**Five-axis bench robot arm with an egg claw**

**Who and why**
- Hatcheries and incubation labs move and turn large eggs by hand. They want a bench arm that does it day and night.

**What it must do**
- Pick eggs 70 to 75 mm across, claw pointing straight down, from trays level with the top of its stand.
- Trays lie 320 to 480 mm from the arm's turning axis, round 270°.
- Payload 2 kg at the tool face, claw included. Grip 40 N.
- Axis speeds: turning 140°/s, shoulder 79°/s, elbow 140°/s, wrist pitch 163°/s, wrist roll 223°/s.
- Return to a place within 0.5 mm.
- Stay up when the power is cut.

**Safety and handling**
- A 12 mm test finger must not reach moving drive parts.
- No grease may drip on the trays.
- Two people carry it: 35 kg at most, with all that bolts to the stand.

**Must fit**
- Stand top 320 × 280 mm, for the foot and its sockets; four M10 bolts, 140 × 90 mm apart.
- Our drive cabinet: 24 V, 206 W of motor output in all, one 25-way and one 37-way D-sub lead.
- Air at 4 to 6 bar, by two 4 mm tubes.
- Tool face to ISO 9409-1-31.5-4-M5.

**Business**
- 600 a year. Price €14,000; parts and labour €6,500 at most.
- Tooling €150,000 in all.
- We are a small robot builder. Our mill takes work up to 350 mm long; longer work goes on a slower router.

**Design reasoning**

**From the trays to the link lengths**

The claw points down, so the wrist must stand a claw's length above the tray. From the wrist's pitch axis to the fingertips is 244.5 mm. I put the shoulder axis 415 mm above the stand and 120 mm ahead of the turning axis. With the fingertips at tray level, the wrist is then 170.5 mm below the shoulder.

Links of 250 and 200 mm reach √(450² − 170.5²) = 416 mm out, or 536 mm from the turning axis. With the elbow folded to 120° the wrist is 229 mm from the shoulder, which gives 273 mm. That band holds the trays with room at both ends.

**Holding 2 kg at arm's length**

The worst case is the arm held out level. The payload alone asks 2 × 9.81 × 0.515 = 10.1 N m of the shoulder. With the links I estimate 29.9 N m there and 11.2 N m at the elbow, with 2 kg carried on top of the claw's own weight.

A 60 W motor gives 0.191 N m at 3000 rpm. Set in line with a 100:1 reducer it would bring 0.191 × 100 × 0.7 = 13.4 N m, less than half. So a belt of 21 to 48 teeth comes first, which makes 30.6 N m. It also lets the motor lie across the frame behind the joint.

The elbow's 40 W motor could ride at the elbow. Motor, brake and encoder weigh 1.02 kg, and 250 mm out they would add 2.5 N m to a shoulder with 0.7 N m to spare. I put this motor on the shoulder frame too. There it pushes against the frame and not the upper arm, which also takes part of the load off the shoulder's drive. With its belt of 36 to 48 teeth and a second 100:1 set, 3000 rpm would give 11.9 N m but only 135 of the 140°/s asked for. So this motor is wound for 3,120 rpm at the same 40 W, which gives 11.4 N m. The two motors are 52 mm across and have their axes 55 mm apart, so the elbow's belt is the longer one.

Both motors have a 0.5 N m spring brake. Through the gearing these hold 114 N m at the shoulder and 67 N m at the elbow.

**Driving the elbow from the shoulder**

A crank in the upper arm's root moves the forearm by a rod parallel to the arm. Crank and lever are 32 mm long. The rod's eye then reaches 49.5 mm from the elbow axis, inside a drum of 51.5 mm, so a lever of 35 mm would not fit.

The crank stands at 150° to the arm at one end of travel and at 30° at the other, so the leverage halves equally at both. At the 30 N m peak the rod carries 30 / (0.032 × 0.5) = 1,875 N. Its eyes are the weakest section: 2 × 3.5 × 12 = 84 mm², or 22 MPa on average in S355.

**Gears without play**

A planetary gearhead at this price may have 10 arcmin of play, which is 1.4 mm at 480 mm. Strain-wave gears avoid that. To save cost I buy all but the roll's as component sets and build them into our own caps and hubs. Shoulder and elbow share one size, and with it the same caps, covers and input shafts. O-rings and lip seals keep the grease in.

**Turning without twisting the cables off**

The waist is a cartridge that drops into the base: a 60 W motor under a 120:1 set, and a shaft in two 70 mm angular-contact bearings. Its 16 N m only speeds the arm up and slows it down, as the axis is vertical.

Two cable trunks and two air hoses must cross this joint. A slip ring with air passages would do it, at a price this arm can't bear. The joint turns 300°, so the lines form one coil of about three turns round the shaft, clamped at both ends. It opens to about two turns, and nothing slides.

**A slim wrist**

The roll motor, its gearhead and encoder lie in line in a housing 34 mm wide. A 40 mm gearhead in place of the 30 mm one would widen the wrist, and the fork round it, by 10 mm. The price is torque: the motor gives 3.8 N m, but I expect a gear this small to bear about 3.3 N m as a mean.

Pitch has a 23 W motor in the forearm, wound for 3,050 rpm, a 20 to 28 tooth belt and an 80:1 set, for 5.6 N m. The whole 2 kg at the fingertips asks 4.8 N m.

A drive that loses only 30 per cent can be turned backward, so without a brake the wrist would sink when the power is cut. The load puts 4.8 / (80 × 1.4) = 0.043 N m on the motor. A 0.1 N m spring brake in the motor's rear holds 0.1 × 80 × 1.4 = 11.2 N m. It makes the motor 20 mm longer, so the encoder stands out into the far cover and has its socket on its side.

**Six fingers for an egg**

The five motors use up the cabinet's 206 W, so the claw works by air. A bought parallel gripper of 20 mm bore moves each jaw 20 mm. One of 16 mm is rated at 40 N with 5 bar, but at 4 bar it would hold only 32 N. The larger piston pushes 100 N at 3.2 bar, 50 N a jaw before friction and 40 N after it. A regulator set for 3.2 bar at the piston comes with the arm, for the supply ahead of the cabinet's air valve; it spares fingers and shells, but isn't in the model yet.

By itself the gripper would let go of an egg if the air failed. So a check valve in its closing port traps the air. Its spring keeps back a little pressure, so the regulator is set that much above 3.2 bar; a supply of 4 bar leaves 0.8 bar for this. Pressure in the opening hose unlocks it through a 3 mm tube, and it can be unlocked by hand. By my estimate valve and larger gripper add 43 g; pockets in the two finger carriers take off 55 g.

Each jaw has three fingers, 18 mm wide and 4 mm thick. Their flats close to 62 mm, and the bent tips open to 86 mm. With 50 N, all that the piston gives a jaw, on a single tip, the section at the lower screw sees 50 × 98.5 mm on 38.9 mm³, or 127 MPa. 6061-T6 yields at about twice that; fatigue at the screw's hole is still to be worked out. Air of 6 bar without the regulator would bring it to 237 MPa, so the regulator's knob can be locked.

**Making 600 a year**

Base, shoulder frame, upper arm and forearm are sand-cast in A356. Dies for four castings would eat the tooling money, and the upper arm milled from solid would start as a 21 kg block. Sand casting asks for draft, stock on the milled faces and walls of about 5 mm or more. The upper arm is 381 mm long, so it goes on the router; the other castings fit the mill.

The outer covers are ABS, 2.5 mm thick, and take most of the tooling money. Joint hubs and shafts are turned from C45, caps and adapters from 6061. Flat plates are cut by laser.

**Assembly and service**

The waist cartridge is built on the bench and lowered into the base. Ring, base covers and shoulder frame follow. Wrist, forearm, linkage and upper arm are built as one unit, which is lowered between the frame's cheeks; the hubs then go in from both sides. Splines are meshed before the wave generators enter through the caps. Motors sit on slotted plates or seats to tension their belts, and the covers come off for this without opening a joint.

The base plate stays on the stand. Four M8 bolts release the arm from it.

**Check against the brief**

*Trays:* met at tray level, 273 to 536 mm and 300°. At 320 mm the claw can rise only 58 mm straight up; after that it must move outward. *Eggs:* met for size. Whether shells bear 40 N is to be tested; the air pressure can be turned down.

*Payload:* to be tested. By my mass estimate, with the pitch brake, it puts 29.9 N m on the shoulder. The elbow's drive takes 11.2 of this to the frame, of the 11.4 N m it has, and leaves the shoulder's drive 18.7 of its 30.6 N m. Also to be tested is the roll gearhead's output bearing, from which the whole load hangs. Roll can't give its 3.8 N m for a whole shift. *Grip:* not shown yet. At 4 bar the 20 mm bore could give 32 × (20 / 16)² = 50 N, and the regulator's 3.2 bar at the piston make it 50 × 3.2 / 4 = 40 N, with none to spare. Long fingers can cost some of it, so it must be measured at the fingers, and the regulator set higher if it falls short.

*Speeds:* turning is met, with 18,000 / 120 = 150°/s for 140. So is roll: 23 W at 0.051 N m are 451 rad/s, which 100:1 makes 258°/s for 223. So is the shoulder: its motor's rated 3000 rpm are 18,000°/s, and 18,000 / 100 × 21 / 48 = 78.75°/s, the 79 asked for. At the same rpm the elbow would make 135 and pitch 161°/s, up to 4 per cent too little. With their 3,120 and 3,050 rpm they make 18,720 / 100 × 36 / 48 = 140 and 18,300 / 80 × 20 / 28 = 163°/s, so these two are met as well. This leaves 11.4 and 5.6 N m. That is enough for pitch, but the elbow has only 0.2 N m to spare, so the arm must be weighed before its motor is ordered.

*Return within 0.5 mm:* to be tested. One encoder count at the waist is 0.03 mm at 480 mm.

*Staying up:* met at shoulder, elbow and pitch, by their spring brakes. Roll has none and relies on friction; to be tested. The check valve keeps the claw shut if the air fails; how long it holds an egg is to be tested. To be checked is that the cabinet's air valve doesn't feed the opening hose when the power is cut, as this would open the claw. *Day and night:* to be tested, as the motors' brushes wear; their makers must first give the brushes' life in hours.

*Test finger and grease:* to be tested. The harness slot is 11.5 mm wide, and a steel guard covers the rod's slot.

*Mass:* met, 31.3 of 35 kg. Each of two people lifts 154 N by a pocket in a moulded plate on the base's side; whether the plates bear that is to be tested. *Stand:* met, 276 × 242 mm over plate and sockets, with four holes for M10 bolts, 140 × 90 mm apart. *Cabinet:* met, 2 × 60 + 40 + 2 × 23 = 206 W at 24 V, by a 25-way and a 37-way socket. *Air:* met, two 4 mm tubes, and 3.2 bar needed at the piston. *Tool face:* met, four M5 on a 31.5 mm circle.

*Cost and tooling:* not costed; both sums are needed before release. Component gear sets, shared shoulder and elbow parts, sand castings and the cable coil serve them.

Two more weak spots: waist, shoulder and elbow have urethane buffers 3° outside their ranges, but a run-in at full speed can cut a buffer, so they need a look after a crash. Pitch and roll have no hard stops and rely on the controller. This stays open: a runaway could tear the roll's lead or the hoses, so both axes need stops.

design.py (build123d, millimetres) builds the pieces and their assembly, and ends with product, the parts list, where each made piece names the folder of its shop programs. Its other words: bodies: what moves as one, the first standing still; joins: how the copies of a body hold; joints: a tree, each at 0 in the pose drawn; stops: copies that meet at the end of a range; loops: pins that close a linkage; couples: gears, screws, belts and cables; cables: drawn only; order: each copy with the way it comes from, and how far; show: about six seconds of the product at work; stands: false if it is held, hung or bolted down; mounted: what a wall, door or bench holds; yearly: how many are made in a year; spec: the ratings, loads, sizes and flows of such a product; drives: what moves each axis; tools: tool points with their payload. Part 1 of 5:

FILE: design.py
"""Five-axis bench robot arm with DC servo motors and strain-wave reducers, and a six-finger air claw.

Each link has its own frame: x along the link, y along its hinge, z up. The near side is -y, the far side +y.
"""

import math
from functools import cache

from build123d import *


# ---- Axes
SHOULDER_HEIGHT, SHOULDER_AHEAD = 400, 120
UPPER_ARM, FOREARM, WRIST_TO_FLANGE = 250, 200, 65
WAIST_POSE, SHOULDER_POSE, ELBOW_POSE, PITCH_POSE = -25, 100, -100, -35
WAIST_RANGE, SHOULDER_RANGE, ELBOW_RANGE, PITCH_RANGE = 305, (-30, 100), (-120, 0), (-110, 110)
NEAR, FAR = -1, 1
SIDES = (NEAR, FAR)

# ---- Common sizes
DRAFT, PIN_DRAFT = 1, 0.6
COVER_WALL, CAST_STOCK = 2.5, 2.5
GATE_FLAT = 0.6  # where a casting's gate is milled off
PILOT_PLAY, DOWEL_GRIP = 0.04, 0.02  # on the diameter
LEAD_IN, EDGE_BREAK = 0.5, 0.3
PITCH = {2: 0.4, 2.5: 0.45, 3: 0.5, 4: 0.7, 5: 0.8, 6: 1, 8: 1.25}
CLEARANCE = {2: 2.4, 2.5: 2.9, 3: 3.4, 4: 4.5, 5: 5.5, 6: 6.6, 8: 9, 10: 11}
COUNTERBORE = {3: (6, 3.3), 4: (7.5, 4.2), 5: (9.5, 5.4), 6: (11, 6.5)}
COUNTERSINK = {2.5: 5.6, 3: 6.72, 4: 8.96, 5: 11.2}  # ISO 10642
BEARINGS = {  # bore, outside, width
    "684": (4, 9, 4), "686": (6, 13, 5), "696": (6, 15, 5), "6805": (25, 37, 7), "6806": (30, 42, 7), "6809": (45, 58, 7),
    "6812": (60, 78, 10), "6900": (10, 22, 6), "6901": (12, 24, 6), "3001": (12, 28, 12), "71914": (70, 100, 16),
}
# Interference on the diameter: only the ring that the load runs round is tight; its mate slides, in an H7 seat or on a g6 journal.
TIGHT_OUTSIDE = {"71914": 0.03, "6806": 0.02, "3001": 0.015, "6901": 0.012, "686": 0.006, "684": 0.006}
TIGHT_INSIDE = {"6812": 0.02, "6809": 0.015, "6805": 0.012, "6900": 0.006, "696": 0.004}
JOURNAL_PLAY = 0.01
SHIM, SHIM_STOCK = 0.5, 1  # as fitted and as bought: shims are peeled until their pair of bearings has no end play
SEALS = {"71914": (80, 100, 10), "6900": (10, 17, 3), "696": (6, 10, 2)}  # beside each bearing: shaft, seat, width
THREAD_DEPTH = {  # of the blind holes
    "panel": 7.5, "base cover": 6.5, "waist": 11.5, "waist end": 11.2, "cap": 11.5, "shoulder cover": 8.2, "hub": 9.1, "crank shaft end": 10, "crank shaft flange": 6.3,
    "elbow cover": 8, "wrist cap": 7.5, "wrist hub": 6.6, "rear plate": 6.2, "top plate": 4.7, "finger": 7, "clip": 6.5, "strap": 7.5,
    "clamp ring": 10, "motor adapter": 8, "stop pad": 12, "guard": 7.3, "link bush": 11,
}
SWITCH_D, SWITCH_PITCH, SWITCH_LENGTH, SWITCH_GAP = 5, 0.5, 27, 0.8  # proximity switches
SPOT_FACE = 0.5


def circle_of(diameter, count, start=0):
    """Points of a bolt circle."""
    return [polar(diameter / 2, start + 360 * k / count) for k in range(count)]


def seat_d(bearing):
    return BEARINGS[bearing][1] - TIGHT_OUTSIDE.get(bearing, 0)


def journal_d(bearing):
    return BEARINGS[bearing][0] + TIGHT_INSIDE.get(bearing, -JOURNAL_PLAY)


def polar(radius, angle):
    return (radius * math.cos(math.radians(angle)), radius * math.sin(math.radians(angle)))


def grid(xs, ys):
    return [(x, y) for x in xs for y in ys]


# ---- Strain-wave sets by catalogue size; heights count from the flexspline's mounting face
WAVE = {
    25: dict(ring=85, teeth=63, ring_at=24, ring_h=10, ring_holes=circle_of(75, 12, 15), ring_screw=4,
             boss=40, boss_h=6, boss_bore=20, boss_holes=circle_of(30, 8), boss_screw=6, hub=26, hub_h=9, shaft=8, set_screw=4),
    20: dict(ring=70, teeth=50, ring_at=21.5, ring_h=7.5, ring_holes=circle_of(62, 12, 15), ring_screw=3,
             boss=32, boss_h=5, boss_bore=16, boss_holes=circle_of(24, 8), boss_screw=5, hub=21, hub_h=8, shaft=9, set_screw=4),
    14: dict(ring=50, teeth=36, ring_at=17.5, ring_h=6, ring_holes=circle_of(44, 6), ring_screw=3,
             boss=23, boss_h=3.5, boss_bore=11, boss_holes=circle_of(17, 6), boss_screw=4, hub=14, hub_h=7, shaft=6, set_screw=3),
}
SHAFT_FLAT = 0.5
WAVE_OPENING = {25: 64, 20: 51, 14: 35}  # in each cap: the wave generator goes in through it, after the splines are meshed

# ---- Servo motors
MOTOR_D, MOTOR_60W, MOTOR_40W, MOTOR_PILOT, MOTOR_SHAFT, MOTOR_SHAFT_LENGTH = 52, 82, 66, 22, 8, 29
MOTOR_HOLES = circle_of(40, 4, 45)
BRAKE_D, BRAKE_LENGTH, ENCODER_D, ENCODER_LENGTH = 46, 30, 44, 20
PITCH_MOTOR_D, PITCH_MOTOR_LENGTH, PITCH_MOTOR_PILOT, PITCH_MOTOR_SHAFT, PITCH_MOTOR_SHAFT_LENGTH = 34, 78, 12, 5, 31  # the last 20 mm hold its brake
PITCH_MOTOR_HOLES = circle_of(26, 4, 45)
PITCH_ENCODER_D, PITCH_ENCODER_LENGTH = 22, 14
PITCH_SOCKET, PITCH_ENCODER_SOCKET = (-14.5, 75), (13.5, 135)  # the motor's faces back: x, and depth from the seat; the encoder's faces sideways: radius and angle
GEARHEAD_D, GEARHEAD_LENGTH, GEARHEAD_PILOT, GEARHEAD_SHAFT = 30, 23, 17, 9
GEARHEAD_HOLES = circle_of(24, 4, 45)
ROLL_MOTOR_D, ROLL_MOTOR_LENGTH, ROLL_ENCODER_LENGTH, ROLL_SOCKET_X = 26, 57, 6, -11

# ---- Toothed belts of 3 mm pitch: teeth on the motor, teeth on the reducer, belt length
BELT_PITCH, BELT_BACK = 3, 1.3
SHOULDER_BELT, ELBOW_BELT, PITCH_BELT = (21, 48, 369), (36, 48, 501), (20, 28, 300)
PULLEY_Y, PULLEY_WIDTH, BELT_WIDTH = 97, 11, 9
PITCH_PULLEY_Y, PITCH_PULLEY_WIDTH, PITCH_BELT_WIDTH = 56, 8, 6
PULLEY_HUB = 8


def belt_centres(small, large, length):
    free = length - BELT_PITCH * (small + large) / 2
    return (free + math.sqrt(free**2 - 2 * (BELT_PITCH * (large - small) / math.pi) ** 2)) / 4


# ---- Base plate, the top of the robot's stand
PLATE_X, PLATE_Y, PLATE_THICK, PLATE_CORNER = (-108, 158), 121, 15, 3
PLATE_HOLES = grid((-50, 90), (-45, 45))  # for the bolts into the stand

# ---- Base; its sockets face +x
BASE_TOP, BASE_SEAM, DECK_TOP, DECK_THICK, BASE_WALL = 290, 247, 256, 14, 5
BASE_OVAL = ((-9, 58, 93), (-6, 39, 76))  # front centre, rear centre and radius, at the floor and at the top
BASE_TOP_ROUND, SEAM_GAP = 6, 0.7
FOOT_X, FOOT_Y, FOOT_HEIGHT, FOOT_CORNER = (-106, 153), 99, 20, 16
FOOT_RELIEF_X, FOOT_RELIEF = (-33, 81), 4
FOOT_HOLES = grid((-73, 132), (-85, 85))
BOX_Y, BOX_TOP, BOX_FRONT_WALL = 54, 85, 10
BOX_OPENING_Y, BOX_OPENING_Z = 40, (24, 77)
PANEL_THICK, PANEL_Z = 3, (12, 85)
PANEL_HOLES = grid((-47, 47), (31, 67))  # y, z
# D-sub shells B and C to IEC 60807; their posts stand 5 mm further in, at the standard's spacing
SOCKETS = {"power": (68, 25, 41.3, 47.04), "signal": (44, 37, 57.7, 63.5)}  # height, ways, body length, post spacing
SOCKET_WIDTH, SOCKET_PLAY, SOCKET_PROUD, SOCKET_BEHIND = 10.7, 0.4, 11, 22
AIR_INLETS, EARTH_POINT = [(-12, 30), (12, 30)], (30, 30)  # y, z
AIR_INLET_D, AIR_INLET_PITCH, AIR_INLET_STUD = 9, 0.75, 12
HANDLE_X, HANDLE_Z, HANDLE_CORNER, HANDLE_GAP = (-10, 110), (28, 132), 8, 0.8
HANDLE_SCREWS = [(6, 40, 81), (99, 40, 71), (6, 120, 76), (95, 120, 64)]  # x, z, y of the seat
HANDLE_SEAT, HANDLE_LUG, HANDLE_BOSS = 3, 12, 12
GRIP_X, GRIP_Z, GRIP_FLOOR_Y, GRIP_DRAFT = (14, 86), (76, 125), 64, 8
SKIRT_Y, SKIRT_BOTTOM, SKIRT_SCREW_Z = 50, 103, 111
TAB_LENGTH, TAB_TOP, TAB_SCREW = 11, 257, (5, 251.5)  # x, z
DECK_CABLE_HOLE = (97, 0, 30)  # x, y, diameter: the harness passes with its plugs on

# ---- Waist
WAIST_FLANGE_D, WAIST_FLANGE, WAIST_BARREL_D, WAIST_BARREL = 148, 8, 118, 110
WAIST_FLANGE_HOLES, WAIST_END_HOLES = circle_of(132, 6), circle_of(109, 6)
WAIST_SEAL, WAIST_BEARING_SPAN, WAIST_SHOULDER_D, WAIST_MOUTH_D = SEALS["71914"][2], 22, 92, 100.5
WAIST_UPPER_BEARING = DECK_TOP + WAIST_FLANGE - WAIST_SEAL - BEARINGS["71914"][2]
WAIST_LOWER_BEARING = WAIST_UPPER_BEARING - WAIST_BEARING_SPAN - BEARINGS["71914"][2]
WAIST_SHAFT_Z, WAIST_NECK_D, WAIST_NECK_TOP, WAIST_SHAFT_BORE, WAIST_SHAFT_BORE_DEPTH = (180, 330), SEALS["71914"][0], 265, 25, 110
WAIST_COLUMN_D, WAIST_BOSS_D, WAIST_PILOT_D, WAIST_PILOT = 56, 44, 32, 4
WAIST_SHAFT_HOLES, WAIST_SHAFT_DOWEL = circle_of(44, 6), polar(22, 30)
CLAMP_RING_D, CLAMP_RING, CLAMP_RING_HOLES = 79, 8, circle_of(57, 6)
WAIST_SWITCH_Z, WAIST_FLAT, WAIST_FLAT_WIDTH = 227, 2, 12
WAIST_FLAT_ANGLE = -WAIST_POSE - 13  # the switch drops out 3 degrees before the end of travel
MOTOR_FLANGE, MOTOR_FLANGE_SPIGOT = 10, 12
MOTOR_ADAPTER_D, MOTOR_ADAPTER, MOTOR_ADAPTER_HOLES = 100, 6, circle_of(92, 4)
RING_D, RING_BORE, RING_FOOT, RING_RECESS_D, RING_PILOT_D, RING_PILOT = 120, 113, 282, 56, 62, 3
RING_HOLES, RING_DOWEL, RING_DOWEL_DEPTH = [polar(50, side * angle) for side in SIDES for angle in (30, 90, 135)], (50, 0), 8
RING_SLOT_X, RING_SLOT = -44, (48, 20)  # through ring and frame: the harness passes with its plugs on
O_RING_GROOVE = {2: (2.8, 1.5), 1.5: (2.1, 1.15)}  # cord: width, depth

# ---- End stops: hardened pins in urethane buffers, met outside each range
OVERTRAVEL = 3
WAIST_STOP, WAIST_STOP_PIN, WAIST_BUFFER_D = (68, 150), (10, 40), 15  # radius and angle in the base
LUG_R, LUG_THICK, LUG_ROUND = 71, 4.5, 7.2
STOP_PIN, BUFFER_D, BUFFER_LENGTH, STOP_BOSS_D = (8, 28), 14, 14, 18
SHOULDER_STOP_R, STOP_PAD_Y, STOP_PAD_D, STOP_PAD_HEIGHT = 63, 64, 16, 12
ELBOW_STOP_R, ELBOW_STOP_SLOT = 41, 15

# ---- Shoulder frame; z counts from the shoulder axis
FRAME_BOTTOM, FRAME_FLOOR, FRAME_WALL_TOP = -58, -46, 38
FRAME_REAR, FRAME_FLOOR_FRONT, FRAME_CHIN = -124, 58, 150
FRAME_HEEL, FRAME_HEEL_RISE = -82, 4.5
FRAME_Y, FRAME_WALL_Y, CHEEK_Y, CHEEK_R, CHEEK_REAR = 78, 70, 58, 53, 46
FRAME_COLUMN_X = -105
FRAME_HEIGHT = SHOULDER_HEIGHT + FRAME_BOTTOM
SHOULDER_MOTOR_X = SHOULDER_AHEAD - belt_centres(*SHOULDER_BELT)
ELBOW_MOTOR_X = SHOULDER_AHEAD - belt_centres(*ELBOW_BELT)
MOTOR_WINDOW_D, MOTOR_PLATE, MOTOR_PLATE_THICK, MOTOR_PLATE_SLOT = 60, (66, 74), 4, 4
MOTOR_PLATE_HOLES = grid((-22, 22), (-30, 30))
SHOULDER_SWITCH = (62, 215)  # radius and angle about the shoulder axis
CLIPS = {"Deck clip": 18, "Floor clip": 18, "Wall clip": 14, "Arm clip": 14, "Lead clip": 3.5}  # bundle
DECK_CLIP, DECK_CLIP_ANGLE, CLIP_LIFT = (89, 35), 218, 6
FRAME_CLIPS, FLOOR_CLIP_ANGLE = [(-66, -33, FRAME_FLOOR), (-42, -74.7, FRAME_WALL_TOP)], -25  # places of the screws
CLIP_WALL, CLIP_REACH = 1.2, 5.2
BOARD_X, BOARD_SIZE, BOARD_THICK, BOARD_LIFT, BOARD_PLUG_HEIGHT = -112, (40, 104), 1.6, 8, 7
BOARD_HOLES = [*grid((-7, 12), (-48, 48)), (-6, 9)]
BOARD_PLUGS = {  # middle of each plug
    "power": (-14, -22), "shoulder motor": (0, -36), "elbow motor": (0, -23), "wrist motors": (0, -8), "shoulder brake": (14, -30), "elbow brake": (14, -12),
    "signal": (-14, 28), "arm": (2, 22), "elbow switch": (2, 38), "shoulder switch": (14, 6), "shoulder encoder": (14, 20), "elbow encoder": (14, 36),
}

# ---- Shoulder joint; y counts from the arm's middle plane
HUB_SEAT_Y, HUB_FLOOR, HUB_BORE, HUB_COLLAR_D, HUB_BEARING_Y, HUB_RECESS = 49, 9, 54, 66, 61, 1
HUB_HOLES, HUB_DOWELS, HUB_DOWEL = circle_of(45, 8, 22.5), circle_of(45, 2, 90), (6, 16)
FLEXSPLINE_Y = HUB_SEAT_Y + HUB_FLOOR - HUB_RECESS
INPUT_SHAFT_Y = FLEXSPLINE_Y - BEARINGS["686"][2]
CAP_FLANGE_D, CAP_FLANGE, CAP_BODY_D, CAP_WALL, CAP_BEARING_Y = 104, 6, 80, 6, 87
CAP_HOLES = circle_of(91, 6)
INPUT_COVER_D, INPUT_COVER, INPUT_COVER_HOLES = 72, 4.5, circle_of(62, 4)
RING_FACE_Y = FLEXSPLINE_Y + WAVE[20]["ring_at"] + WAVE[20]["ring_h"]

# ---- Shoulder covers
SHELL_Y, SHELL_FLAT, SHELL_RAIL_Y, SHELL_HEIGHT = 112.5, 46, 89, 63
SHELL_DISC_R, SHELL_DISC_EDGE_R, SHELL_SLOT_Y = 75, 72.5, 56.5
SHELL_REAR, SHELL_REAR_R, SHELL_REAR_DRAFT, SHELL_SIDE_REAR = -156, 310, 10, -129
SHELL_CREASE, SHELL_CROWN_SLOPE = -96, 7
SHELL_SLOT_X = {1: 40, -1: 70}  # upper, lower
SHELL_SEAM, SHELL_CORNER_ANGLE = 0.4, 30
SHELL_POSTS, SHELL_POST_D, SHELL_POST_Z, SHELL_POST_HOLE = grid((-114, 58), (-69, 69)), 8.4, 34, 2.8
SHELL_SCREWS = [(-75, 72), (135, 68)]  # under the frame
SHELL_RIB_X, SHELL_RIB_GAP, SHELL_RIB = -50, 4, 1.3  # the ribs keep fingers from the belts
STRAP_WIDTH, STRAP_THICK, STRAP_LEG, STRAP_Z, STRAP_SCREW_Z, STRAP_SLOT = 14, 1.5, 17.5, (-16, 41.5), -8, 3  # the upper cover's front straps

# ---- Upper arm
ARM_Y, ARM_ROOT_R, ARM_DEPTH, ARM_WALL, ARM_EDGE = 53, 75.5, (60, 55), 5, 2.5
BOSS_Y, BOSS_R, BOSS_LENGTH, FORK_Y = 68, 56, 42, 41.5
RAMP = [(145, -58), (157, -48), (176, -19)]
ARM_REAR_WALL_END, ARM_FORK_FROM = 222, 140
ARM_PAD_R, ARM_PAD_Y = 36, 35.8
ARM_SLOT_ANGLES, ARM_SLOT_Y = (96, 148), (-26, -14.5)  # for the harness, too narrow for a finger
GUARD_X, GUARD_R, GUARD_END, GUARD_THICK, GUARD_WIDTH, GUARD_HOLES = 199, 58, 28, 1.5, 20, [(5, 0), (16, 0)]  # over the rod's slot
GUARD_PORT, GUARD_PORT_ANGLES, GUARD_PORT_WIDTH = (55.5, 62), (36, 60), 24  # where the guard runs into the forearm
POCKET_Y, POCKET_R, TRUNNION_SEAT_D = 53, 49, 68
ARM_CABLE_SLOT = (190, 22, 38, 20)  # x, z, length, width
ARM_CLIP, ARM_CLIP_ANGLE = (217, 26), -108  # x and z of its screw, in the near pocket
ELBOW_SWITCH = (42, 60)  # radius and angle about the elbow
SWITCH_SEAT_D, ELBOW_TRACK = 12, (10, 1)  # the track's width and depth
ELBOW_COVER_R, ELBOW_COVER_HEIGHT, ELBOW_COVER_CHAMFER, ELBOW_COVER_STEP = 55, 11, (8, 5), -12
ELBOW_COVER_SCREWS = [(18, 0), (-62, 0)]
COVER_DRAFT, COVER_POST_D = 3, 7.4

# ---- Elbow linkage
CRANK, CRANK_ANGLE = 32, 150  # the angle is to the forearm
CRANK_Y, CRANK_HUB_R, CRANK_EYE_R, CRANK_BORE, CRANK_BOSS_D = (14, 34), 20, 11, 24, 16
CRANK_KEY, CRANK_KEY_DEPTH, CRANK_KEYWAY = (18, 8, 7), 4, 3.3  # DIN 6885
CRANK_EAR, CRANK_SLIT, CRANK_CLAMP_X, CRANK_ACCESS_D = (24, 24), 2, -17.5, 11  # the hub is slit, and one screw clamps it free of play
CRANK_FAR_BEARING_Y, CRANK_NEAR_BEARING_Y, CRANK_SHAFT_D = 38, 38, 15
ROD_Y, ROD_THICK, ROD_WIDTH, ROD_EYE_R = 1, 12, 10, 17.5
CRANK_PIN_SEAT, CRANK_PIN_HEAD = 4, (16, 2)
LINK_D, LINK_FLANGE, LINK_SUNK, LINK_BOSS_D, LINK_SCREW_Y = 16, (18, 2), 1, 26, 23
TRUNNION_Y, TRUNNION_FLANGE_D, TRUNNION_FLANGE, TRUNNION_BODY_D, TRUNNION_STEP_D, TRUNNION_BORE = 51, 66, 5, 44, 33.6, 22
TRUNNION_HOLES = circle_of(55, 4, 45)

# ---- Forearm
FORE_Y, FORE_TOP, FORE_BOTTOM, FORE_END_R, FORE_EDGE = 39, 45, 52, 40.5, 2
FORE_ROOT_R = BOSS_R  # the drum is flush with the upper arm's fork
FORE_WALL, FORE_SIDE_WALL, FORE_PAD_R, FORE_PAD_Y = 4.5, 6, 41, 27
WRIST_SLOT_Y, WRIST_SLOT_R = 18, 45
WRIST_TAIL_R, WRIST_PAD_R, WRIST_SLOT_RELIEF = 55, 42, 1.5  # the cheeks are faced where the wrist's drum runs, and cast wider behind
ROD_SLOT_ANGLES, ROD_SLOT_Y = (150, 298), (-1, 15)
PITCH_MOTOR_Z, PITCH_MOTOR_Y, PITCH_MOTOR_WINDOW, PITCH_MOTOR_SLOT = 20, 34.5, 38, 2
PITCH_MOTOR_X = FOREARM - math.sqrt(belt_centres(*PITCH_BELT) ** 2 - PITCH_MOTOR_Z**2)
FORE_CABLE_HOLE, FORE_PLUG = (126, 8, 22), (126, -8)  # the plug stands in the hole, beside the hoses
PLUG_BODY = ((-5.5, 5.5), (8, 17), (-16, 8))  # from its screw
FORE_COVER_R, FORE_COVER_HEIGHT, FORE_COVER_CHAMFER, FORE_COVER_REAR = 35, 30, (7, 6), 100
LOBE_AT, LOBE_R, LOBE_ANGLE, LOBE_LENGTH = (87, 20), 23, -41, 25
FORE_COVER_SCREWS = [(FOREARM, 20.5), (FOREARM, -20.5), (100, -7)]
HOSE_D, HOSE_GROMMET, HOSE_GROMMET_D = 4, (160, 4), 12  # in the far cover's face, near the pitch axis

# ---- Wrist
WRIST_Y, WRIST_R, WRIST_TOP, WRIST_REAR = 17, 41, 38, -47
NOSE_X, NOSE_Z, NOSE_WALL, NOSE_ROUND = 43.5, 18, 4, 5
TOP_PLATE, TOP_PLATE_THICK, TOP_OPENING = (27, 27), 1, 12
TOP_PLATE_HOLES = grid((-10.5, 10.5), (-10.5, 10.5))
REAR_PLATE, REAR_PLATE_THICK = (33, 35), 2.5
REAR_PLATE_HOLES = grid((-12.7, 12.7), (-13.7, 13.7))
NOSE_RING_D, NOSE_RING, NOSE_RING_BORE = 32, 3.5, 12
WRIST_HUB_Y, WRIST_HUB_FLOOR, WRIST_HUB_BORE, WRIST_HUB_COLLAR_D, WRIST_BEARING_Y, WRIST_CABLE_D = 16, 7.5, 40.5, 49, 19.5, 16
WRIST_HUB_HOLES, WRIST_HUB_DOWELS, WRIST_HUB_DOWEL = [polar(17, a) for a in (70, 110, 250, 290)], circle_of(34, 2, 90), (3, 12)
PITCH_FLEXSPLINE_Y = WRIST_HUB_Y + WRIST_HUB_FLOOR - HUB_RECESS
PITCH_SHAFT_Y = PITCH_FLEXSPLINE_Y - BEARINGS["684"][2]
PITCH_RING_FACE_Y = PITCH_FLEXSPLINE_Y + WAVE[14]["ring_at"] + WAVE[14]["ring_h"]
WRIST_CAP_Y, WRIST_CAP_FLANGE_D, WRIST_CAP_FLANGE, WRIST_CAP_BODY_D = 35, 74, 3.5, 57
PITCH_BEARING_Y, PITCH_SWITCH_R, CABLE_CAP_BORE = 47, 21.5, 34
PITCH_COVER_D, PITCH_COVER, PITCH_COVER_HOLES = 54, 2.5, [polar(22, a) for a in (30, 150, 210, 330)]
LEAD_COIL_R, HUB_CLIP, CAP_CLIP = 13, (0, 4.5), (-21, 0)  # the roll actuator's curled lead, and its clips' screws
WRIST_CAP_HOLES, WRIST_CAP_SEAT_D = circle_of(66, 6, 30), WRIST_CAP_FLANGE_D + 0.6
WRIST_CAP_TOP_Y = PITCH_RING_FACE_Y + CAP_WALL
# ISO 9409-1-31.5-4-M5
FLANGE_D, FLANGE_THICK, FLANGE_RECESS_D, FLANGE_RECESS, FLANGE_PIN = 40, 6, 20, 4, (15.75, 0)
FLANGE_HOLES = circle_of(31.5, 4, 45)
FLANGE_NECK_D, FLANGE_FROM, GEARHEAD_SHAFT_END = 24, 47.5, 57

# ---- Claw; x counts from the wrist centre
CLAW_HUB_D, CLAW_HUB, CLAW_HUB_BORE, CLAW_GROOVE = 56, 6, 8, (3.2, 1.5)  # the set screws stand in the groove
ADAPTER_PIN, ADAPTER_DOWEL = (0, 12.5), (4, 10)  # clocks the claw
DISC_D, DISC_X, DISC_SET_SCREW_X, DISC_SET_SCREWS = 70, (62, 75), 68, 6
BLOCK, BLOCK_CORNER, BLOCK_FLUTE, BLOCK_FLUTE_AT, ADAPTER_ANGLE = 34, 1.5, 8, (18, 9), 13
GRIPPER_X, GRIPPER_Y, GRIPPER_Z, GRIPPER_HOLES = 88, 19, 15, [(-9, 0), (9, 0)]
GUIDE_X, GUIDE_Y, GUIDE_PLATE_Y, GUIDE_PLATE_Z = (105, 114), 28, 18, 12
GRIPPER_PORTS = [(94.5, -6), (94.5, 6)]  # closing, opening
PORT_FITTING, PILOT_TUBE, PILOT_ARM, PILOT_SPLAY = 18, 3, (6, 8), 30  # the arms' height and reach, and the angle at which they spread
JAW_Y, JAW_Z, JAW_RANGE = (17, 27), 7, (-7, 13)
PINION_R = 3
CARRIER_X, CARRIER_Y, CARRIER_Z = (132, 150), (14, 44), 35
CARRIER_SCREWS = [(22, -3.5), (22, 3.5)]  # y, z
CARRIER_POCKET, CARRIER_POCKETS = (16, 22, 15), [(25, -21), (25, 21)]  # they save weight
FINGER_WIDTH, FINGER_THICK, FINGER_PITCH, FINGER_STRAIGHT, FINGER_TIP = 18, 4, 26, 93, 11.5
FINGER_BEND, FINGER_BEND_R = 30, 15
FINGER_HOLES = [(4, -4.5), (14, 4.5)]

BASE = Pos(0, 0, PLATE_THICK)
SHOULDER = BASE * Pos(0, 0, SHOULDER_HEIGHT) * Rot(0, 0, WAIST_POSE)
SHOULDER_AXIS = SHOULDER * Pos(SHOULDER_AHEAD, 0, 0)
UPPER = SHOULDER_AXIS * Rot(0, -SHOULDER_POSE, 0)
FORE = UPPER * Pos(UPPER_ARM, 0, 0) * Rot(0, -ELBOW_POSE, 0)
WRIST = FORE * Pos(FOREARM, 0, 0) * Rot(0, -PITCH_POSE, 0)
CRANK_FRAME = UPPER * Rot(0, -ELBOW_POSE - CRANK_ANGLE, 0)
CRANK_TIP = polar(CRANK, CRANK_ANGLE + ELBOW_POSE)
LEVER_TIP = polar(CRANK, CRANK_ANGLE)
FLIP = Rot(180, 0, 0)


def across(side, y, x=0, z=0):
    """A place on one side of a link, with its z pointing outward."""
    return Pos(x, side * y, z) * Rot(-90 * side, 0, 0)


def along(x, y=0, z=0):
    """A place with its z along the link; its x and y are the link's y and z."""
    return Location(Plane(origin=(x, y, z), x_dir=(0, 1, 0), z_dir=(1, 0, 0)))


def radial(radius, z, angle=0):
    """A place on a cylinder about z, with its z pointing outward."""
    return Rot(0, 0, angle) * Pos(radius, 0, z) * Rot(0, 90, 0)


def spread(place, points, z=0):
    return [place * Pos(x, y, z) for x, y in points]


# ---------------------------------------------------------------- features


def outline(points):
    """Corners (r, z) of a turned section; a third number chamfers its corner."""
    corners = []
    for k, point in enumerate(points):
        for r, z, *_ in (points[k - 1], points[(k + 1) % len(points)]) if len(point) > 2 else ():
            step = point[2] / math.hypot(r - point[0], z - point[1])
            corners.append((point[0] + (r - point[0]) * step, point[1] + (z - point[1]) * step))
        if len(point) == 2:
            corners.append(point)
    return corners


class Turned(BasePartObject):
    """A section revolved about z."""

    def __init__(self, points, mode=Mode.ADD):
        section = Face(Wire.make_polygon([(r, 0, z) for r, z in outline(points)]))
        super().__init__(Solid.revolve(section, 360, Axis.Z), mode=mode)


class Round(Turned):
    """A cylinder or tube between two heights; edge chamfers its rims."""

    def __init__(self, diameter, z0, z1, bore=0, edge=0.0, mode=Mode.ADD):
        corners = [(bore / 2, z0), (diameter / 2, z0), (diameter / 2, z1), (bore / 2, z1)]
        super().__init__([(r, z, edge) if r and edge else (r, z) for r, z in corners], mode)


class Block(BasePartObject):
    """A box between two values on each axis."""

    def __init__(self, xs, ys, zs, mode=Mode.ADD):
        corner = Plane((min(xs), min(ys), min(zs)))
        super().__init__(Solid.make_box(*(abs(b - a) for a, b in (xs, ys, zs)), corner), mode=mode)


class Drilled(Turned):
    """A hole from z = 0 down, with a counterbore (diameter, depth), a countersink's diameter, or a lead-in chamfer."""

    def __init__(self, diameter, depth, counterbore=None, countersink=None, lead=0.0, above=0.0):
        r, step = diameter / 2, []
        if counterbore:
            step, r = [(r, -counterbore[1]), (counterbore[0] / 2, -counterbore[1])], counterbore[0] / 2
        lead = countersink / 2 - r if countersink else lead
        mouth = [(r, -lead), (r + lead, 0)] if lead else [(r, above)]
        super().__init__([(0, -depth), (diameter / 2, -depth), *step, *mouth, (0, above)], Mode.SUBTRACT)


class Tapped(Turned):
    """A blind thread from z = 0 down, with its core hole two pitches deeper."""

    def __init__(self, size, depth, above=0.0):
        core, floor = (size - PITCH[size]) / 2, depth + 2 * PITCH[size]
        super().__init__([(0, -floor - 0.6 * core), (core, -floor), (core, -depth), (size / 2, -depth), (size / 2, above), (0, above)], Mode.SUBTRACT)


class Reamed(Turned):
    """A blind dowel hole from z = 0 down, with the drill's hole below it."""

    def __init__(self, diameter, depth):
        core = round(diameter - 0.2, 1) / 2
        super().__init__([(0, -depth - 0.6 - 0.6 * core), (core, -depth - 0.6), (core, -depth), (diameter / 2, -depth), (diameter / 2, 0), (0, 0)], Mode.SUBTRACT)


class Peg(Turned):
    """A moulded post from z0, where its diameter holds, widening by its draft toward z1."""

    def __init__(self, diameter, z0, z1, mode=Mode.ADD, draft=DRAFT):
        flare = abs(z1 - z0) * math.tan(math.radians(draft))
        super().__init__([(0, z0), (diameter / 2, z0), (diameter / 2 + flare, z1), (0, z1)], mode)


def sector(plane, radii, angles):
    """Part of a ring, as a sketch."""
    with BuildSketch(plane) as sketch:
        with BuildLine():
            arcs = [CenterArc((0, 0), r, angles[0], angles[1] - angles[0]) for r in radii]
            Line(arcs[0] @ 0, arcs[1] @ 0)
            Line(arcs[0] @ 1, arcs[1] @ 1)
        make_face()
    return sketch.sketch


def groove(radius, z, cord):
    """Corners of an O-ring groove round a spigot, in rising z."""
    width, depth = O_RING_GROOVE[cord]
    return [(radius, z - width / 2), (radius - depth, z - width / 2), (radius - depth, z + width / 2), (radius, z + width / 2)]


def edges_at(part, axis, level):
    """The edges that lie in the two planes at plus and minus level."""
    return [e for e in part.edges() if all(abs(abs(tuple(e @ t)[axis]) - level) < 1e-3 for t in (0, 0.5, 1))]


# ---------------------------------------------------------------- base


def plate_outline():
    with BuildSketch() as sketch:
        with Locations((sum(PLATE_X) / 2, 0)):
            RectangleRounded(PLATE_X[1] - PLATE_X[0], 2 * PLATE_Y, PLATE_CORNER)
    return sketch.sketch


def make_base_plate():
    with BuildPart() as part:
        extrude(plate_outline(), amount=PLATE_THICK)
        for size, points in ((8, FOOT_HOLES), (CLEARANCE[10], PLATE_HOLES)):
            with Locations(*spread(Pos(), points, PLATE_THICK)):
                Drilled(size, PLATE_THICK)
    return part.part


def base_oval(z):
    """Front centre, rear centre and radius of the base's column at a height."""
    return [low + (high - low) * z / BASE_TOP for low, high in zip(*BASE_OVAL)]


@cache
def base_column(inset, bottom, top, rounded=0):
    with BuildPart() as part:
        for z in (bottom, top):
            front, rear, radius = base_oval(z)
            with BuildSketch(Plane.XY.offset(z)):
                with Locations(((front + rear) / 2, 0)):
                    SlotCenterToCenter(rear - front, 2 * (radius - inset))
        loft(ruled=True)
        if rounded:
            fillet(part.edges().group_by(Axis.Z)[-1], rounded)
    return part.part


def on_base_side(side, x, z):
    """A place on the column's flat side, square to it."""
    lean = math.degrees(math.atan2(base_oval(0)[2] - base_oval(BASE_TOP)[2], BASE_TOP))
    return across(side, base_oval(z)[2], x, z) * Rot(side * lean, 0, 0)


def on_base_rear(z):
    """A place on the middle line of the column's rear, square to it."""
    lean = math.degrees(math.atan2(sum(base_oval(0)[1:]) - sum(base_oval(BASE_TOP)[1:]), BASE_TOP))
    return Pos(sum(base_oval(z)[1:]), 0, z) * Rot(0, 90 - lean, 0)


def handle_window(side, grow, y_from, y_to):
    with BuildPart() as part:
        with BuildSketch(Plane(across(side, y_from, sum(HANDLE_X) / 2, sum(HANDLE_Z) / 2))):
            RectangleRounded(HANDLE_X[1] - HANDLE_X[0] + 2 * grow, HANDLE_Z[1] - HANDLE_Z[0] + 2 * grow, HANDLE_CORNER + grow)
        extrude(amount=y_to - y_from)
    return part.part


def skirt_window(grow, top):
    """The opening in the base's rear, which the rear cover's skirt closes."""
    flare = (top - SKIRT_BOTTOM) * math.tan(math.radians(DRAFT))
    with BuildPart() as part:
        with BuildSketch(Plane.YZ.offset(BASE_OVAL[0][1])) as sketch:
            half, low = SKIRT_Y - 1 + grow, SKIRT_BOTTOM - grow
            Polygon((-half, low), (half, low), (half + flare, top), (-half - flare, top), align=None)
            fillet(sketch.vertices().group_by(Axis.Y)[0], 4 + grow)
        extrude(amount=BASE_OVAL[0][2] + 10)
    return part.part


@cache
def base_skin(stock=0):
    """The base's outside as cast; stock lies on the foot, the deck and the socket face."""
    with BuildPart() as part:
        with BuildSketch(Plane.XY.offset(-stock)) as foot:
            with Locations((sum(FOOT_X) / 2, 0)):
                RectangleRounded(FOOT_X[1] - FOOT_X[0], 2 * FOOT_Y, FOOT_CORNER)
            if stock:
                offset(amount=stock * math.tan(math.radians(DRAFT)))
        extrude(amount=FOOT_HEIGHT + stock, taper=DRAFT)
        fillet(part.edges().group_by(Axis.Z)[-1], 1.5)
        add(base_column(0, FOOT_HEIGHT - 5, BASE_SEAM))
        fillet([e for e in edges_at(part, 2, FOOT_HEIGHT) if base_column(-1, 0, BASE_SEAM).is_inside(e @ 0.5)], 3)
        add(skirt_window(SEAM_GAP, DECK_TOP).split(Plane.XY.offset(BASE_SEAM - 10)), mode=Mode.SUBTRACT)
        add(base_column(COVER_WALL + 0.1, BASE_SEAM - 12, DECK_TOP + stock))
        with BuildSketch(Plane.XY.offset(-stock)):
            with Locations((FOOT_X[1] + stock + 2, 0)):
                Rectangle(FOOT_X[1] - BASE_OVAL[0][1], 2 * BOX_Y + 2, align=(Align.MAX, Align.CENTER))
        box = extrude(amount=BOX_TOP + stock, taper=DRAFT, mode=Mode.PRIVATE)
        add(box.fillet(2, box.edges().filter_by(Axis.X).group_by(Axis.Z)[-1]))
    return part.part


def base_lugs():
    """The lugs behind the handle plates and the skirt"""
    lugs = []
    for side in SIDES:
        skin = handle_window(side, HANDLE_GAP, 40, FOOT_Y) - base_column(COVER_WALL + 1, 0, BASE_SEAM)
        for x, z, seat in HANDLE_SCREWS:
            with BuildPart() as lug:
                spans = [(low - 8, at + 9) if at < (low + high) / 2 else (at - 9, high + 8) for at, (low, high) in ((x, HANDLE_X), (z, HANDLE_Z))]
                Block(spans[0], (side * (seat - HANDLE_LUG), side * FOOT_Y), spans[1])
                add([handle_window(side, HANDLE_GAP, seat, FOOT_Y + 20), grip_cup(side, -2), skin], mode=Mode.SUBTRACT)
            lugs.append(lug.part)
    with BuildPart() as lug:
        with Locations(on_base_rear(SKIRT_SCREW_Z - 6)):
            Round(28, -14, 10)
        add(base_column(COVER_WALL, 0, BASE_TOP), mode=Mode.INTERSECT)
    return [*lugs, lug.part]


@cache
def base_room(reach=1):
    """The base's core with its windows; it stands out of the foot and the deck by reach."""
    with BuildPart() as part:
        add(base_column(BASE_WALL, -reach, DECK_TOP - DECK_THICK))
        Round(WAIST_BARREL_D - 6, DECK_TOP - DECK_THICK - 1, DECK_TOP + reach)
        Block((BASE_OVAL[0][1], FOOT_X[1] - BOX_FRONT_WALL), (-BOX_Y + 7, BOX_Y - 7), (FOOT_HEIGHT, BOX_TOP - BASE_WALL))
        Block((BASE_OVAL[0][1], FOOT_X[1] + 8), (-BOX_OPENING_Y, BOX_OPENING_Y), BOX_OPENING_Z)
        add([*(handle_window(side, HANDLE_GAP, 40, FOOT_Y) for side in SIDES), skirt_window(SEAM_GAP, DECK_TOP - DECK_THICK)])
        add(base_lugs(), mode=Mode.SUBTRACT)
    return part.part


def make_base():
    with BuildPart() as part:
        add(base_skin())
        add(base_room(), mode=Mode.SUBTRACT)
        Block((FOOT_X[1], FOOT_X[1] + 10), (-FOOT_Y, FOOT_Y), (0, BOX_TOP + 1), Mode.SUBTRACT)
        Block(FOOT_RELIEF_X, (-FOOT_Y - 1, FOOT_Y + 1), (0, FOOT_RELIEF), Mode.SUBTRACT)
        with Locations(*spread(Pos(), FOOT_HOLES, FOOT_HEIGHT)):
            Drilled(CLEARANCE[8], FOOT_HEIGHT)
        with Locations((0, 0, DECK_TOP)):
            Drilled(WAIST_BARREL_D, DECK_THICK, lead=LEAD_IN)
            with Locations(DECK_CABLE_HOLE[:2]):
                Drilled(DECK_CABLE_HOLE[2], DECK_THICK)
            with Locations(*WAIST_FLANGE_HOLES):
                Drilled(6, DECK_THICK)
            with Locations(polar(*WAIST_STOP)):
                Drilled(WAIST_STOP_PIN[0] - DOWEL_GRIP, DECK_THICK)
            with Locations(DECK_CLIP):
                Tapped(3, THREAD_DEPTH["clip"])
        with Locations(*spread(along(FOOT_X[1]), PANEL_HOLES)):
            Tapped(4, THREAD_DEPTH["panel"])
        with Locations(*[across(side, seat, x, z) for side in SIDES for x, z, seat in HANDLE_SCREWS]):
            Drilled(4, HANDLE_LUG)
        with Locations(*BASE_COVER_HOLES):
            Tapped(3, THREAD_DEPTH["base cover"], above=0.3)
    return part.part


BASE_COVER_SCREWS = [*(on_base_side(side, *TAB_SCREW) for side in SIDES), on_base_rear(SKIRT_SCREW_Z)]
BASE_COVER_HOLES = [place * Pos(0, 0, -COVER_WALL) for place in BASE_COVER_SCREWS]


def base_hood(inset):
    return base_column(inset, SKIRT_BOTTOM - 10 - inset, BASE_TOP - inset, BASE_TOP_ROUND - inset)


def base_cover_zone(front):
    """What the front or the rear cover takes of the hood."""
    gap = -SEAM_GAP / 2 if front else SEAM_GAP / 2
    low = BASE_SEAM + SEAM_GAP
    lean = (BASE_TOP - TAB_TOP) * math.tan(math.radians(DRAFT)) * (-1 if front else 1)
    far = FOOT_X[0] if front else FOOT_X[1]
    with BuildPart() as part:
        with BuildSketch(Plane.XZ):
            Polygon((far, low), (TAB_LENGTH + gap, low), (TAB_LENGTH + gap, TAB_TOP + gap), (gap, TAB_TOP + gap), (gap + lean, BASE_TOP + 1), (far, BASE_TOP + 1), align=None)
        extrude(amount=FOOT_Y, both=True)
        if not front:
            add(skirt_window(0, low + 1))
        Round(RING_D + 3, DECK_TOP + 10, BASE_TOP + 2, mode=Mode.SUBTRACT)
    return part.part


def base_cover(front):
    with BuildPart() as part:
        add(base_hood(0))
        add(base_hood(COVER_WALL), mode=Mode.SUBTRACT)
        add(base_cover_zone(front), mode=Mode.INTERSECT)
    return part.part


def make_front_base_cover():
    with BuildPart() as part:
        add(base_cover(True))
        with Locations(*BASE_COVER_SCREWS[:2]):
            Drilled(CLEARANCE[3], COVER_WALL + 1, above=1)
    return part.part


def make_rear_base_cover():
    with BuildPart() as part:
        add(base_cover(False))
        with Locations(BASE_COVER_SCREWS[2]):
            Drilled(CLEARANCE[3], COVER_WALL + 1, above=1)
    return part.part


def grip_cup(side, inset):
    """The pocket by which the robot is carried; inset 0 is the back of its wall."""
    with BuildPart() as part:
        with BuildSketch(Plane(across(side, GRIP_FLOOR_Y - COVER_WALL + inset, sum(GRIP_X) / 2, sum(GRIP_Z) / 2))):
            RectangleRounded(GRIP_X[1] - GRIP_X[0] - 1 - 2 * inset, GRIP_Z[1] - GRIP_Z[0] - 1 - 2 * inset, 6 - inset)
        extrude(amount=FOOT_Y - GRIP_FLOOR_Y + 20, taper=-GRIP_DRAFT)
        fillet(part.edges().group_by(Axis.Y)[0 if side > 0 else -1], 4.5 - inset)
    return part.part


def handle_hollows(side):
    """The pocket and the screws' counterbores, on the plate's outside."""
    with BuildPart() as part:
        add(grip_cup(side, COVER_WALL))
        with Locations(*[across(side, seat + HANDLE_SEAT, x, z) for x, z, seat in HANDLE_SCREWS]):
            Peg(8, 0, 50)
            Round(CLEARANCE[4], -HANDLE_SEAT, 0)
    return part.part


def handle_plate(side):
    with BuildPart() as part:
        add(base_column(0, 0, BASE_SEAM) - base_column(COVER_WALL, -1, BASE_SEAM + 1))
        with BuildPart(mode=Mode.PRIVATE) as backs:
            add(grip_cup(side, 0))
            with Locations(*[across(side, seat, x, z) for x, z, seat in HANDLE_SCREWS]):
                Peg(HANDLE_BOSS, 0, 30)
        add(backs.part & base_column(COVER_WALL / 2, 0, BASE_SEAM))
        add(handle_window(side, 0, 40, FOOT_Y), mode=Mode.INTERSECT)
        add(handle_hollows(side), mode=Mode.SUBTRACT)
    return part.part


def make_near_handle_plate():
    return handle_plate(NEAR)


def make_far_handle_plate():
    return handle_plate(FAR)


# ---------------------------------------------------------------- shoulder


@cache
def frame_blank():
    """The shoulder frame as cast, parted at its floor; stock lies on the underside and both outer faces"""
    lean = math.tan(math.radians(DRAFT))
    front, bottom = SHOULDER_AHEAD + CHEEK_R + 1, FRAME_BOTTOM - CAST_STOCK
    rear = FRAME_REAR + 0.3
    heel = FRAME_HEEL + CAST_STOCK * (FRAME_HEEL - rear) / FRAME_HEEL_RISE
    chin = FRAME_CHIN - CAST_STOCK * (front - FRAME_CHIN) / (FRAME_FLOOR - FRAME_BOTTOM)
    with BuildPart() as part:
        with BuildSketch(Plane.XZ):
            with BuildLine():
                arc = CenterArc((SHOULDER_AHEAD, 0), CHEEK_R, 2 * DRAFT, math.degrees(math.acos(FRAME_WALL_TOP / CHEEK_R)) + 90 - 2 * DRAFT)
                Polyline(
                    arc @ 1, (FRAME_REAR + (FRAME_WALL_TOP - FRAME_FLOOR) * lean, FRAME_WALL_TOP), (FRAME_REAR, FRAME_FLOOR), (rear, FRAME_BOTTOM + FRAME_HEEL_RISE),
                    (heel, bottom), (chin, bottom), (front, FRAME_FLOOR), arc @ 0)
            make_face()
        extrude(amount=2 * FRAME_Y, both=True)
        with BuildSketch(Plane.YZ):
            half = [(FRAME_Y + CAST_STOCK + 1 - abs(z - FRAME_FLOOR) * lean, z) for z in (bottom - 1, FRAME_FLOOR, CHEEK_R + 1)]
            Polygon(*half, *[(-y, z) for y, z in half[::-1]], align=None)
        extrude(amount=front + 1, both=True, mode=Mode.INTERSECT)
        with BuildSketch(Plane.XY.offset(FRAME_FLOOR)) as plan:
            with Locations(((FRAME_REAR + front) / 2, 0)):
                Rectangle(front - FRAME_REAR + 40, 2 * CHEEK_Y)
            with Locations(((FRAME_COLUMN_X + CHEEK_REAR) / 2, 0)):
                Rectangle(CHEEK_REAR - FRAME_COLUMN_X, 2 * FRAME_WALL_Y)
            fillet(plan.vertices(), 5.5)
        trough = extrude(amount=CHEEK_R - FRAME_FLOOR + 1, taper=-DRAFT, mode=Mode.PRIVATE)
        add(trough.fillet(3, trough.edges().group_by(Axis.Z)[0]), mode=Mode.SUBTRACT)
        with BuildSketch(Plane.XY.offset(FRAME_FLOOR)) as gap:
            with Locations((FRAME_FLOOR_FRONT, 0)):
                RectangleRounded(front, 2 * CHEEK_Y + 0.4, 4, align=(Align.MIN, Align.CENTER))
        for way_up in (1, -1):
            extrude(gap.sketch, amount=CHEEK_R - FRAME_FLOOR + 1, dir=(0, 0, way_up), taper=-DRAFT, mode=Mode.SUBTRACT)
    return part.part


FRAME_MOTORS = ((NEAR, SHOULDER_MOTOR_X), (FAR, ELBOW_MOTOR_X))
STRAP_HOLES = [across(side, FRAME_Y, SHELL_POSTS[2][0], STRAP_SCREW_Z) for side in SIDES]

# The upper arm's buffer lands on the far wall's top when the arm leans back, and on a pad in front of the cheek when it bows.
SHOULDER_STOP = 180 - math.degrees(math.asin((FRAME_WALL_TOP + BUFFER_D / 2) / SHOULDER_STOP_R)) - SHOULDER_RANGE[1] - OVERTRAVEL
STOP_PAD_Z = polar(SHOULDER_STOP_R, SHOULDER_STOP + SHOULDER_RANGE[0] - OVERTRAVEL)[1] - (BUFFER_D + STOP_PAD_D) / 2


def on_cheek_front(y, z):
    """A place on the frame's front, square to it."""
    x, top = polar(CHEEK_R, 2 * DRAFT)
    lean = (CHEEK_R + 1 - x) / (top - FRAME_FLOOR)
    return Pos(SHOULDER_AHEAD + x + (top - z) * lean, y, z) * Rot(0, 90 - math.degrees(math.atan(lean)), 0)


STOP_PAD = on_cheek_front(STOP_PAD_Y, STOP_PAD_Z)


def harness_slot_outline():
    with BuildSketch() as sketch:
        with Locations((RING_SLOT_X, 0)):
            SlotOverall(*RING_SLOT, rotation=90)
    return sketch.sketch

def make_shoulder_frame():
    floor, wall, cheek = FRAME_FLOOR - FRAME_BOTTOM, FRAME_Y - FRAME_WALL_Y, FRAME_Y - CHEEK_Y
    with BuildPart() as part:
        add(frame_blank())
        Block((2 * FRAME_REAR, 2 * FRAME_CHIN), (-FRAME_Y, FRAME_Y), (FRAME_BOTTOM, 2 * CHEEK_R), Mode.INTERSECT)
        for side, motor_x in FRAME_MOTORS:
            with Locations(across(side, FRAME_Y, SHOULDER_AHEAD)):
                Drilled(seat_d("6812"), cheek + 1, lead=LEAD_IN)
                with Locations(*CAP_HOLES):
                    Tapped(5, THREAD_DEPTH["cap"])
            with Locations(across(side, FRAME_Y, motor_x)):
                Drilled(MOTOR_WINDOW_D, wall + 1)
                with Locations(*MOTOR_PLATE_HOLES):
                    Drilled(4, wall + 1)
        with Locations(across(NEAR, FRAME_Y, SHOULDER_AHEAD) * Pos(polar(*SHOULDER_SWITCH))):
            Drilled(SWITCH_D, cheek + 1)
        with Locations(*STRAP_HOLES):
            Tapped(4, THREAD_DEPTH["strap"])
        with Locations(STOP_PAD):
            Tapped(6, THREAD_DEPTH["stop pad"], above=0.1)
        with Locations(*FRAME_CLIPS):
            Tapped(3, THREAD_DEPTH["clip"])
        extrude(Pos(0, 0, FRAME_BOTTOM) * harness_slot_outline(), amount=floor, mode=Mode.SUBTRACT)
        with Locations((0, 0, FRAME_FLOOR)):
            with Locations(*RING_HOLES):
                Drilled(CLEARANCE[6], floor, counterbore=(11, 2), above=3)
            with Locations(RING_DOWEL):
                Drilled(5, floor)
            with Locations(*spread(Pos(BOARD_X, 0), BOARD_HOLES)):
                Drilled(3, floor, counterbore=(8, SPOT_FACE))
        with Locations(*spread(Pos(), SHELL_POSTS, FRAME_WALL_TOP)):
            Drilled(SHELL_POST_D + 1.1, FRAME_WALL_TOP - SHELL_POST_Z)
        underside = Pos(0, 0, FRAME_BOTTOM) * FLIP
        with Locations(underside):
            Drilled(RING_PILOT_D, floor, lead=LEAD_IN)
        with Locations(*spread(underside, SHELL_POSTS[:2])):
            Drilled(CLEARANCE[4], SHELL_POST_Z - FRAME_BOTTOM, counterbore=(9, SHELL_POST_Z - FRAME_BOTTOM - 10))
        with Locations(*spread(underside, [(x, side * y) for x, y in SHELL_SCREWS for side in SIDES])):
            Tapped(4, THREAD_DEPTH["shoulder cover"])
    return part.part


@cache
def shell_hull(inset):
    """The upper half of the shoulder's outside, or with inset the room in it."""
    lean = math.tan(math.radians(DRAFT))
    flat_y, low = SHELL_Y - SHELL_FLAT * lean, -10 - inset
    with BuildPart() as rails:
        with BuildSketch(Plane.YZ.offset(SHOULDER_AHEAD)) as section:
            half = [(SHELL_Y - (low - 5) * lean, low - 5), (flat_y, SHELL_FLAT), (SHELL_RAIL_Y, SHELL_HEIGHT)]
            Polygon(*half, *[(-y, z) for y, z in half[::-1]], align=None)
            if inset:
                offset(amount=-inset, kind=Kind.INTERSECTION)
            fillet(section.vertices().group_by(Axis.Y)[-1], 12 - inset)
        extrude(amount=SHELL_REAR - SHOULDER_AHEAD - 5)
        with Locations((SHELL_REAR + SHELL_REAR_R, 0)):
            add(shell_tail(inset), mode=Mode.INTERSECT)
        for side in SIDES:
            corner = Pos(SHELL_SIDE_REAR, side * SHELL_Y) * Rot(0, 0, -side * SHELL_CORNER_ANGLE) * Rot(0, SHELL_REAR_DRAFT - 90, 0)
            split(bisect_by=Plane(corner).offset(-inset), keep=Keep.BOTTOM)
    with BuildPart() as part:
        with BuildSketch(Plane.XY) as disc:
            run = (SHELL_DISC_EDGE_R - SHELL_FLAT) / (flat_y - SHELL_RAIL_Y)
            half = [(SHELL_FLAT - 6 * run, flat_y + 6), (SHELL_DISC_EDGE_R, SHELL_RAIL_Y), (SHELL_DISC_R + 0.5, SHELL_SLOT_Y - 6.5)]
            corners = [*half, *[(r, -y) for r, y in half[::-1]]]
            Polygon(*corners, *[(-r, y) for r, y in corners[::-1]], align=None)
            if inset:
                offset(amount=-inset, kind=Kind.INTERSECTION)
            fillet([v for v in disc.vertices() if abs(abs(v.Y) - SHELL_RAIL_Y) < 5], 7 - inset)
            split(bisect_by=Plane.YZ)
        drum = revolve(axis=Axis.Y, mode=Mode.PRIVATE)
        add(drum.moved(Pos(SHOULDER_AHEAD, 0, 0)))
        for side in SIDES:
            split(bisect_by=Plane(across(side, SHELL_Y) * Rot(side * DRAFT, 0, 0)).offset(-inset), keep=Keep.BOTTOM)
        add(rails.part)
        split(bisect_by=Plane.XY.offset(low / 4))
    return part.part


def shell_tail(inset):
    """The rounded rear of the shoulder, with its sloping crown."""
    back, slope = math.tan(math.radians(SHELL_REAR_DRAFT)), math.tan(math.radians(SHELL_CROWN_SLOPE))
    crease = SHELL_REAR_R + SHELL_REAR - SHELL_CREASE
    edge = (SHELL_HEIGHT - slope * (SHELL_REAR_R - crease)) / (1 - slope * back)
    with BuildPart() as part:
        with BuildSketch(Plane.XZ) as section:
            half = [(SHELL_REAR_R + 30 * back, -30), (SHELL_REAR_R - edge * back, edge), (crease - 50, SHELL_HEIGHT + 50 * slope)]
            Polygon(*half, *[(-r, z) for r, z in half[::-1]], align=None)
            if inset:
                offset(amount=-inset, kind=Kind.INTERSECTION)
            fillet(section.vertices().group_by(Axis.Y)[1], 9 - inset)
            split(bisect_by=Plane.YZ)
        revolve(axis=Axis.Z)
    return part.part


def shell_slot(half):
    """The opening for the upper arm; half is 1 above the seam and -1 below it."""
    with BuildPart() as part:
        with BuildSketch(Plane.XY.offset(-20)):
            with Locations((SHELL_SLOT_X[half], 0)):
                RectangleRounded(2 * SHOULDER_AHEAD, 2 * SHELL_SLOT_Y - 1, 3, align=(Align.MIN, Align.CENTER))
            if half < 0:
                Circle(RING_D / 2 + 1.5)
        extrude(amount=SHELL_DISC_R + 40, taper=-PIN_DRAFT)
    return part.part


def shell_half(half):
    with BuildPart() as part:
        add(shell_hull(0))
        add(shell_hull(COVER_WALL), mode=Mode.SUBTRACT)
        add(shell_slot(half), mode=Mode.SUBTRACT)
        split(bisect_by=Plane.XY.offset(SHELL_SEAM / 2))
    return part.part


def shell_rib(side):
    """A rib that closes the gap over the frame's wall and cheek"""
    low, y = FRAME_WALL_TOP + SHELL_RIB_GAP, side * SHELL_POSTS[-1][1]
    half = SHELL_RIB / 2 + (SHELL_DISC_R - low) * math.tan(math.radians(PIN_DRAFT))
    with BuildPart() as part:
        with BuildSketch(Plane.XZ):
            Polygon((SHELL_RIB_X, low), (SHOULDER_AHEAD - 4, low), (SHOULDER_AHEAD, SHELL_DISC_R), (SHELL_RIB_X - 15, SHELL_DISC_R), align=None)
            with Locations((SHOULDER_AHEAD, 0)):
                Circle(CHEEK_R + SHELL_RIB_GAP, mode=Mode.SUBTRACT)
        extrude(amount=SHELL_Y, both=True)
        with BuildSketch(Plane.YZ):
            Polygon((y - SHELL_RIB / 2, low), (y + SHELL_RIB / 2, low), (y + half, SHELL_DISC_R), (y - half, SHELL_DISC_R), align=None)
        extrude(amount=2 * SHOULDER_AHEAD, both=True, mode=Mode.INTERSECT)
    return part.part


def make_upper_shoulder_cover():
    feet = list(zip(SHELL_POSTS, (SHELL_POST_Z, SHELL_POST_Z, STRAP_Z[1], STRAP_Z[1])))
    with BuildPart() as posts:
        for at, foot in feet:
            with Locations(at):
                Peg(SHELL_POST_D, foot, SHELL_DISC_R)
        add([shell_rib(side) for side in SIDES])
        add(shell_hull(COVER_WALL / 2), mode=Mode.INTERSECT)
    with BuildPart() as holes:
        for at, foot in feet:
            with Locations(at):
                Peg(SHELL_POST_HOLE, SHELL_HEIGHT, foot, draft=PIN_DRAFT)
        add(shell_hull(COVER_WALL + 0.2), mode=Mode.INTERSECT)
    with BuildPart() as part:
        add(shell_half(1))
        add(posts.part)
        add(holes.part, mode=Mode.SUBTRACT)
    return part.part


STRAP_LENGTH, STRAP_POST = STRAP_Z[1] - STRAP_Z[0], FRAME_Y + STRAP_THICK - SHELL_POSTS[-1][1]


def make_cover_strap():
    """An angle from a front post down the frame's side; its slot sets the cover's height"""
    bend_at = (STRAP_LENGTH - 2 * STRAP_THICK, 2 * STRAP_THICK)
    with BuildPart() as part:
        with BuildSketch(Plane.XZ):
            with BuildLine():
                sides = []
                for z in (0, STRAP_THICK):
                    bend = CenterArc(bend_at, bend_at[1] - z, -90, 90)
                    sides.append((Line((0, z), bend @ 0), Line(bend @ 1, (STRAP_LENGTH - z, STRAP_LEG))))
                Line(sides[0][0] @ 0, sides[1][0] @ 0)
                Line(sides[0][1] @ 1, sides[1][1] @ 1)
            make_face()
        extrude(amount=STRAP_WIDTH / 2, both=True)
        with BuildSketch():
            with Locations((STRAP_SCREW_Z - STRAP_Z[0], 0)):
                SlotCenterToCenter(STRAP_SLOT, CLEARANCE[4])
        extrude(amount=STRAP_THICK, mode=Mode.SUBTRACT)
        with Locations(radial(STRAP_LENGTH, STRAP_POST)):
            Drilled(CLEARANCE[4], STRAP_THICK)
    return part.part


def shell_wells(side):
    """The screws' wells in a lower cover, which is built rim down like the upper one"""
    with BuildPart() as part:
        with Locations(*[(x, side * y, -FRAME_BOTTOM) for x, y in SHELL_SCREWS]):
            Peg(9, 3, 40)
            Round(CLEARANCE[4], 0, 3)
    return part.part
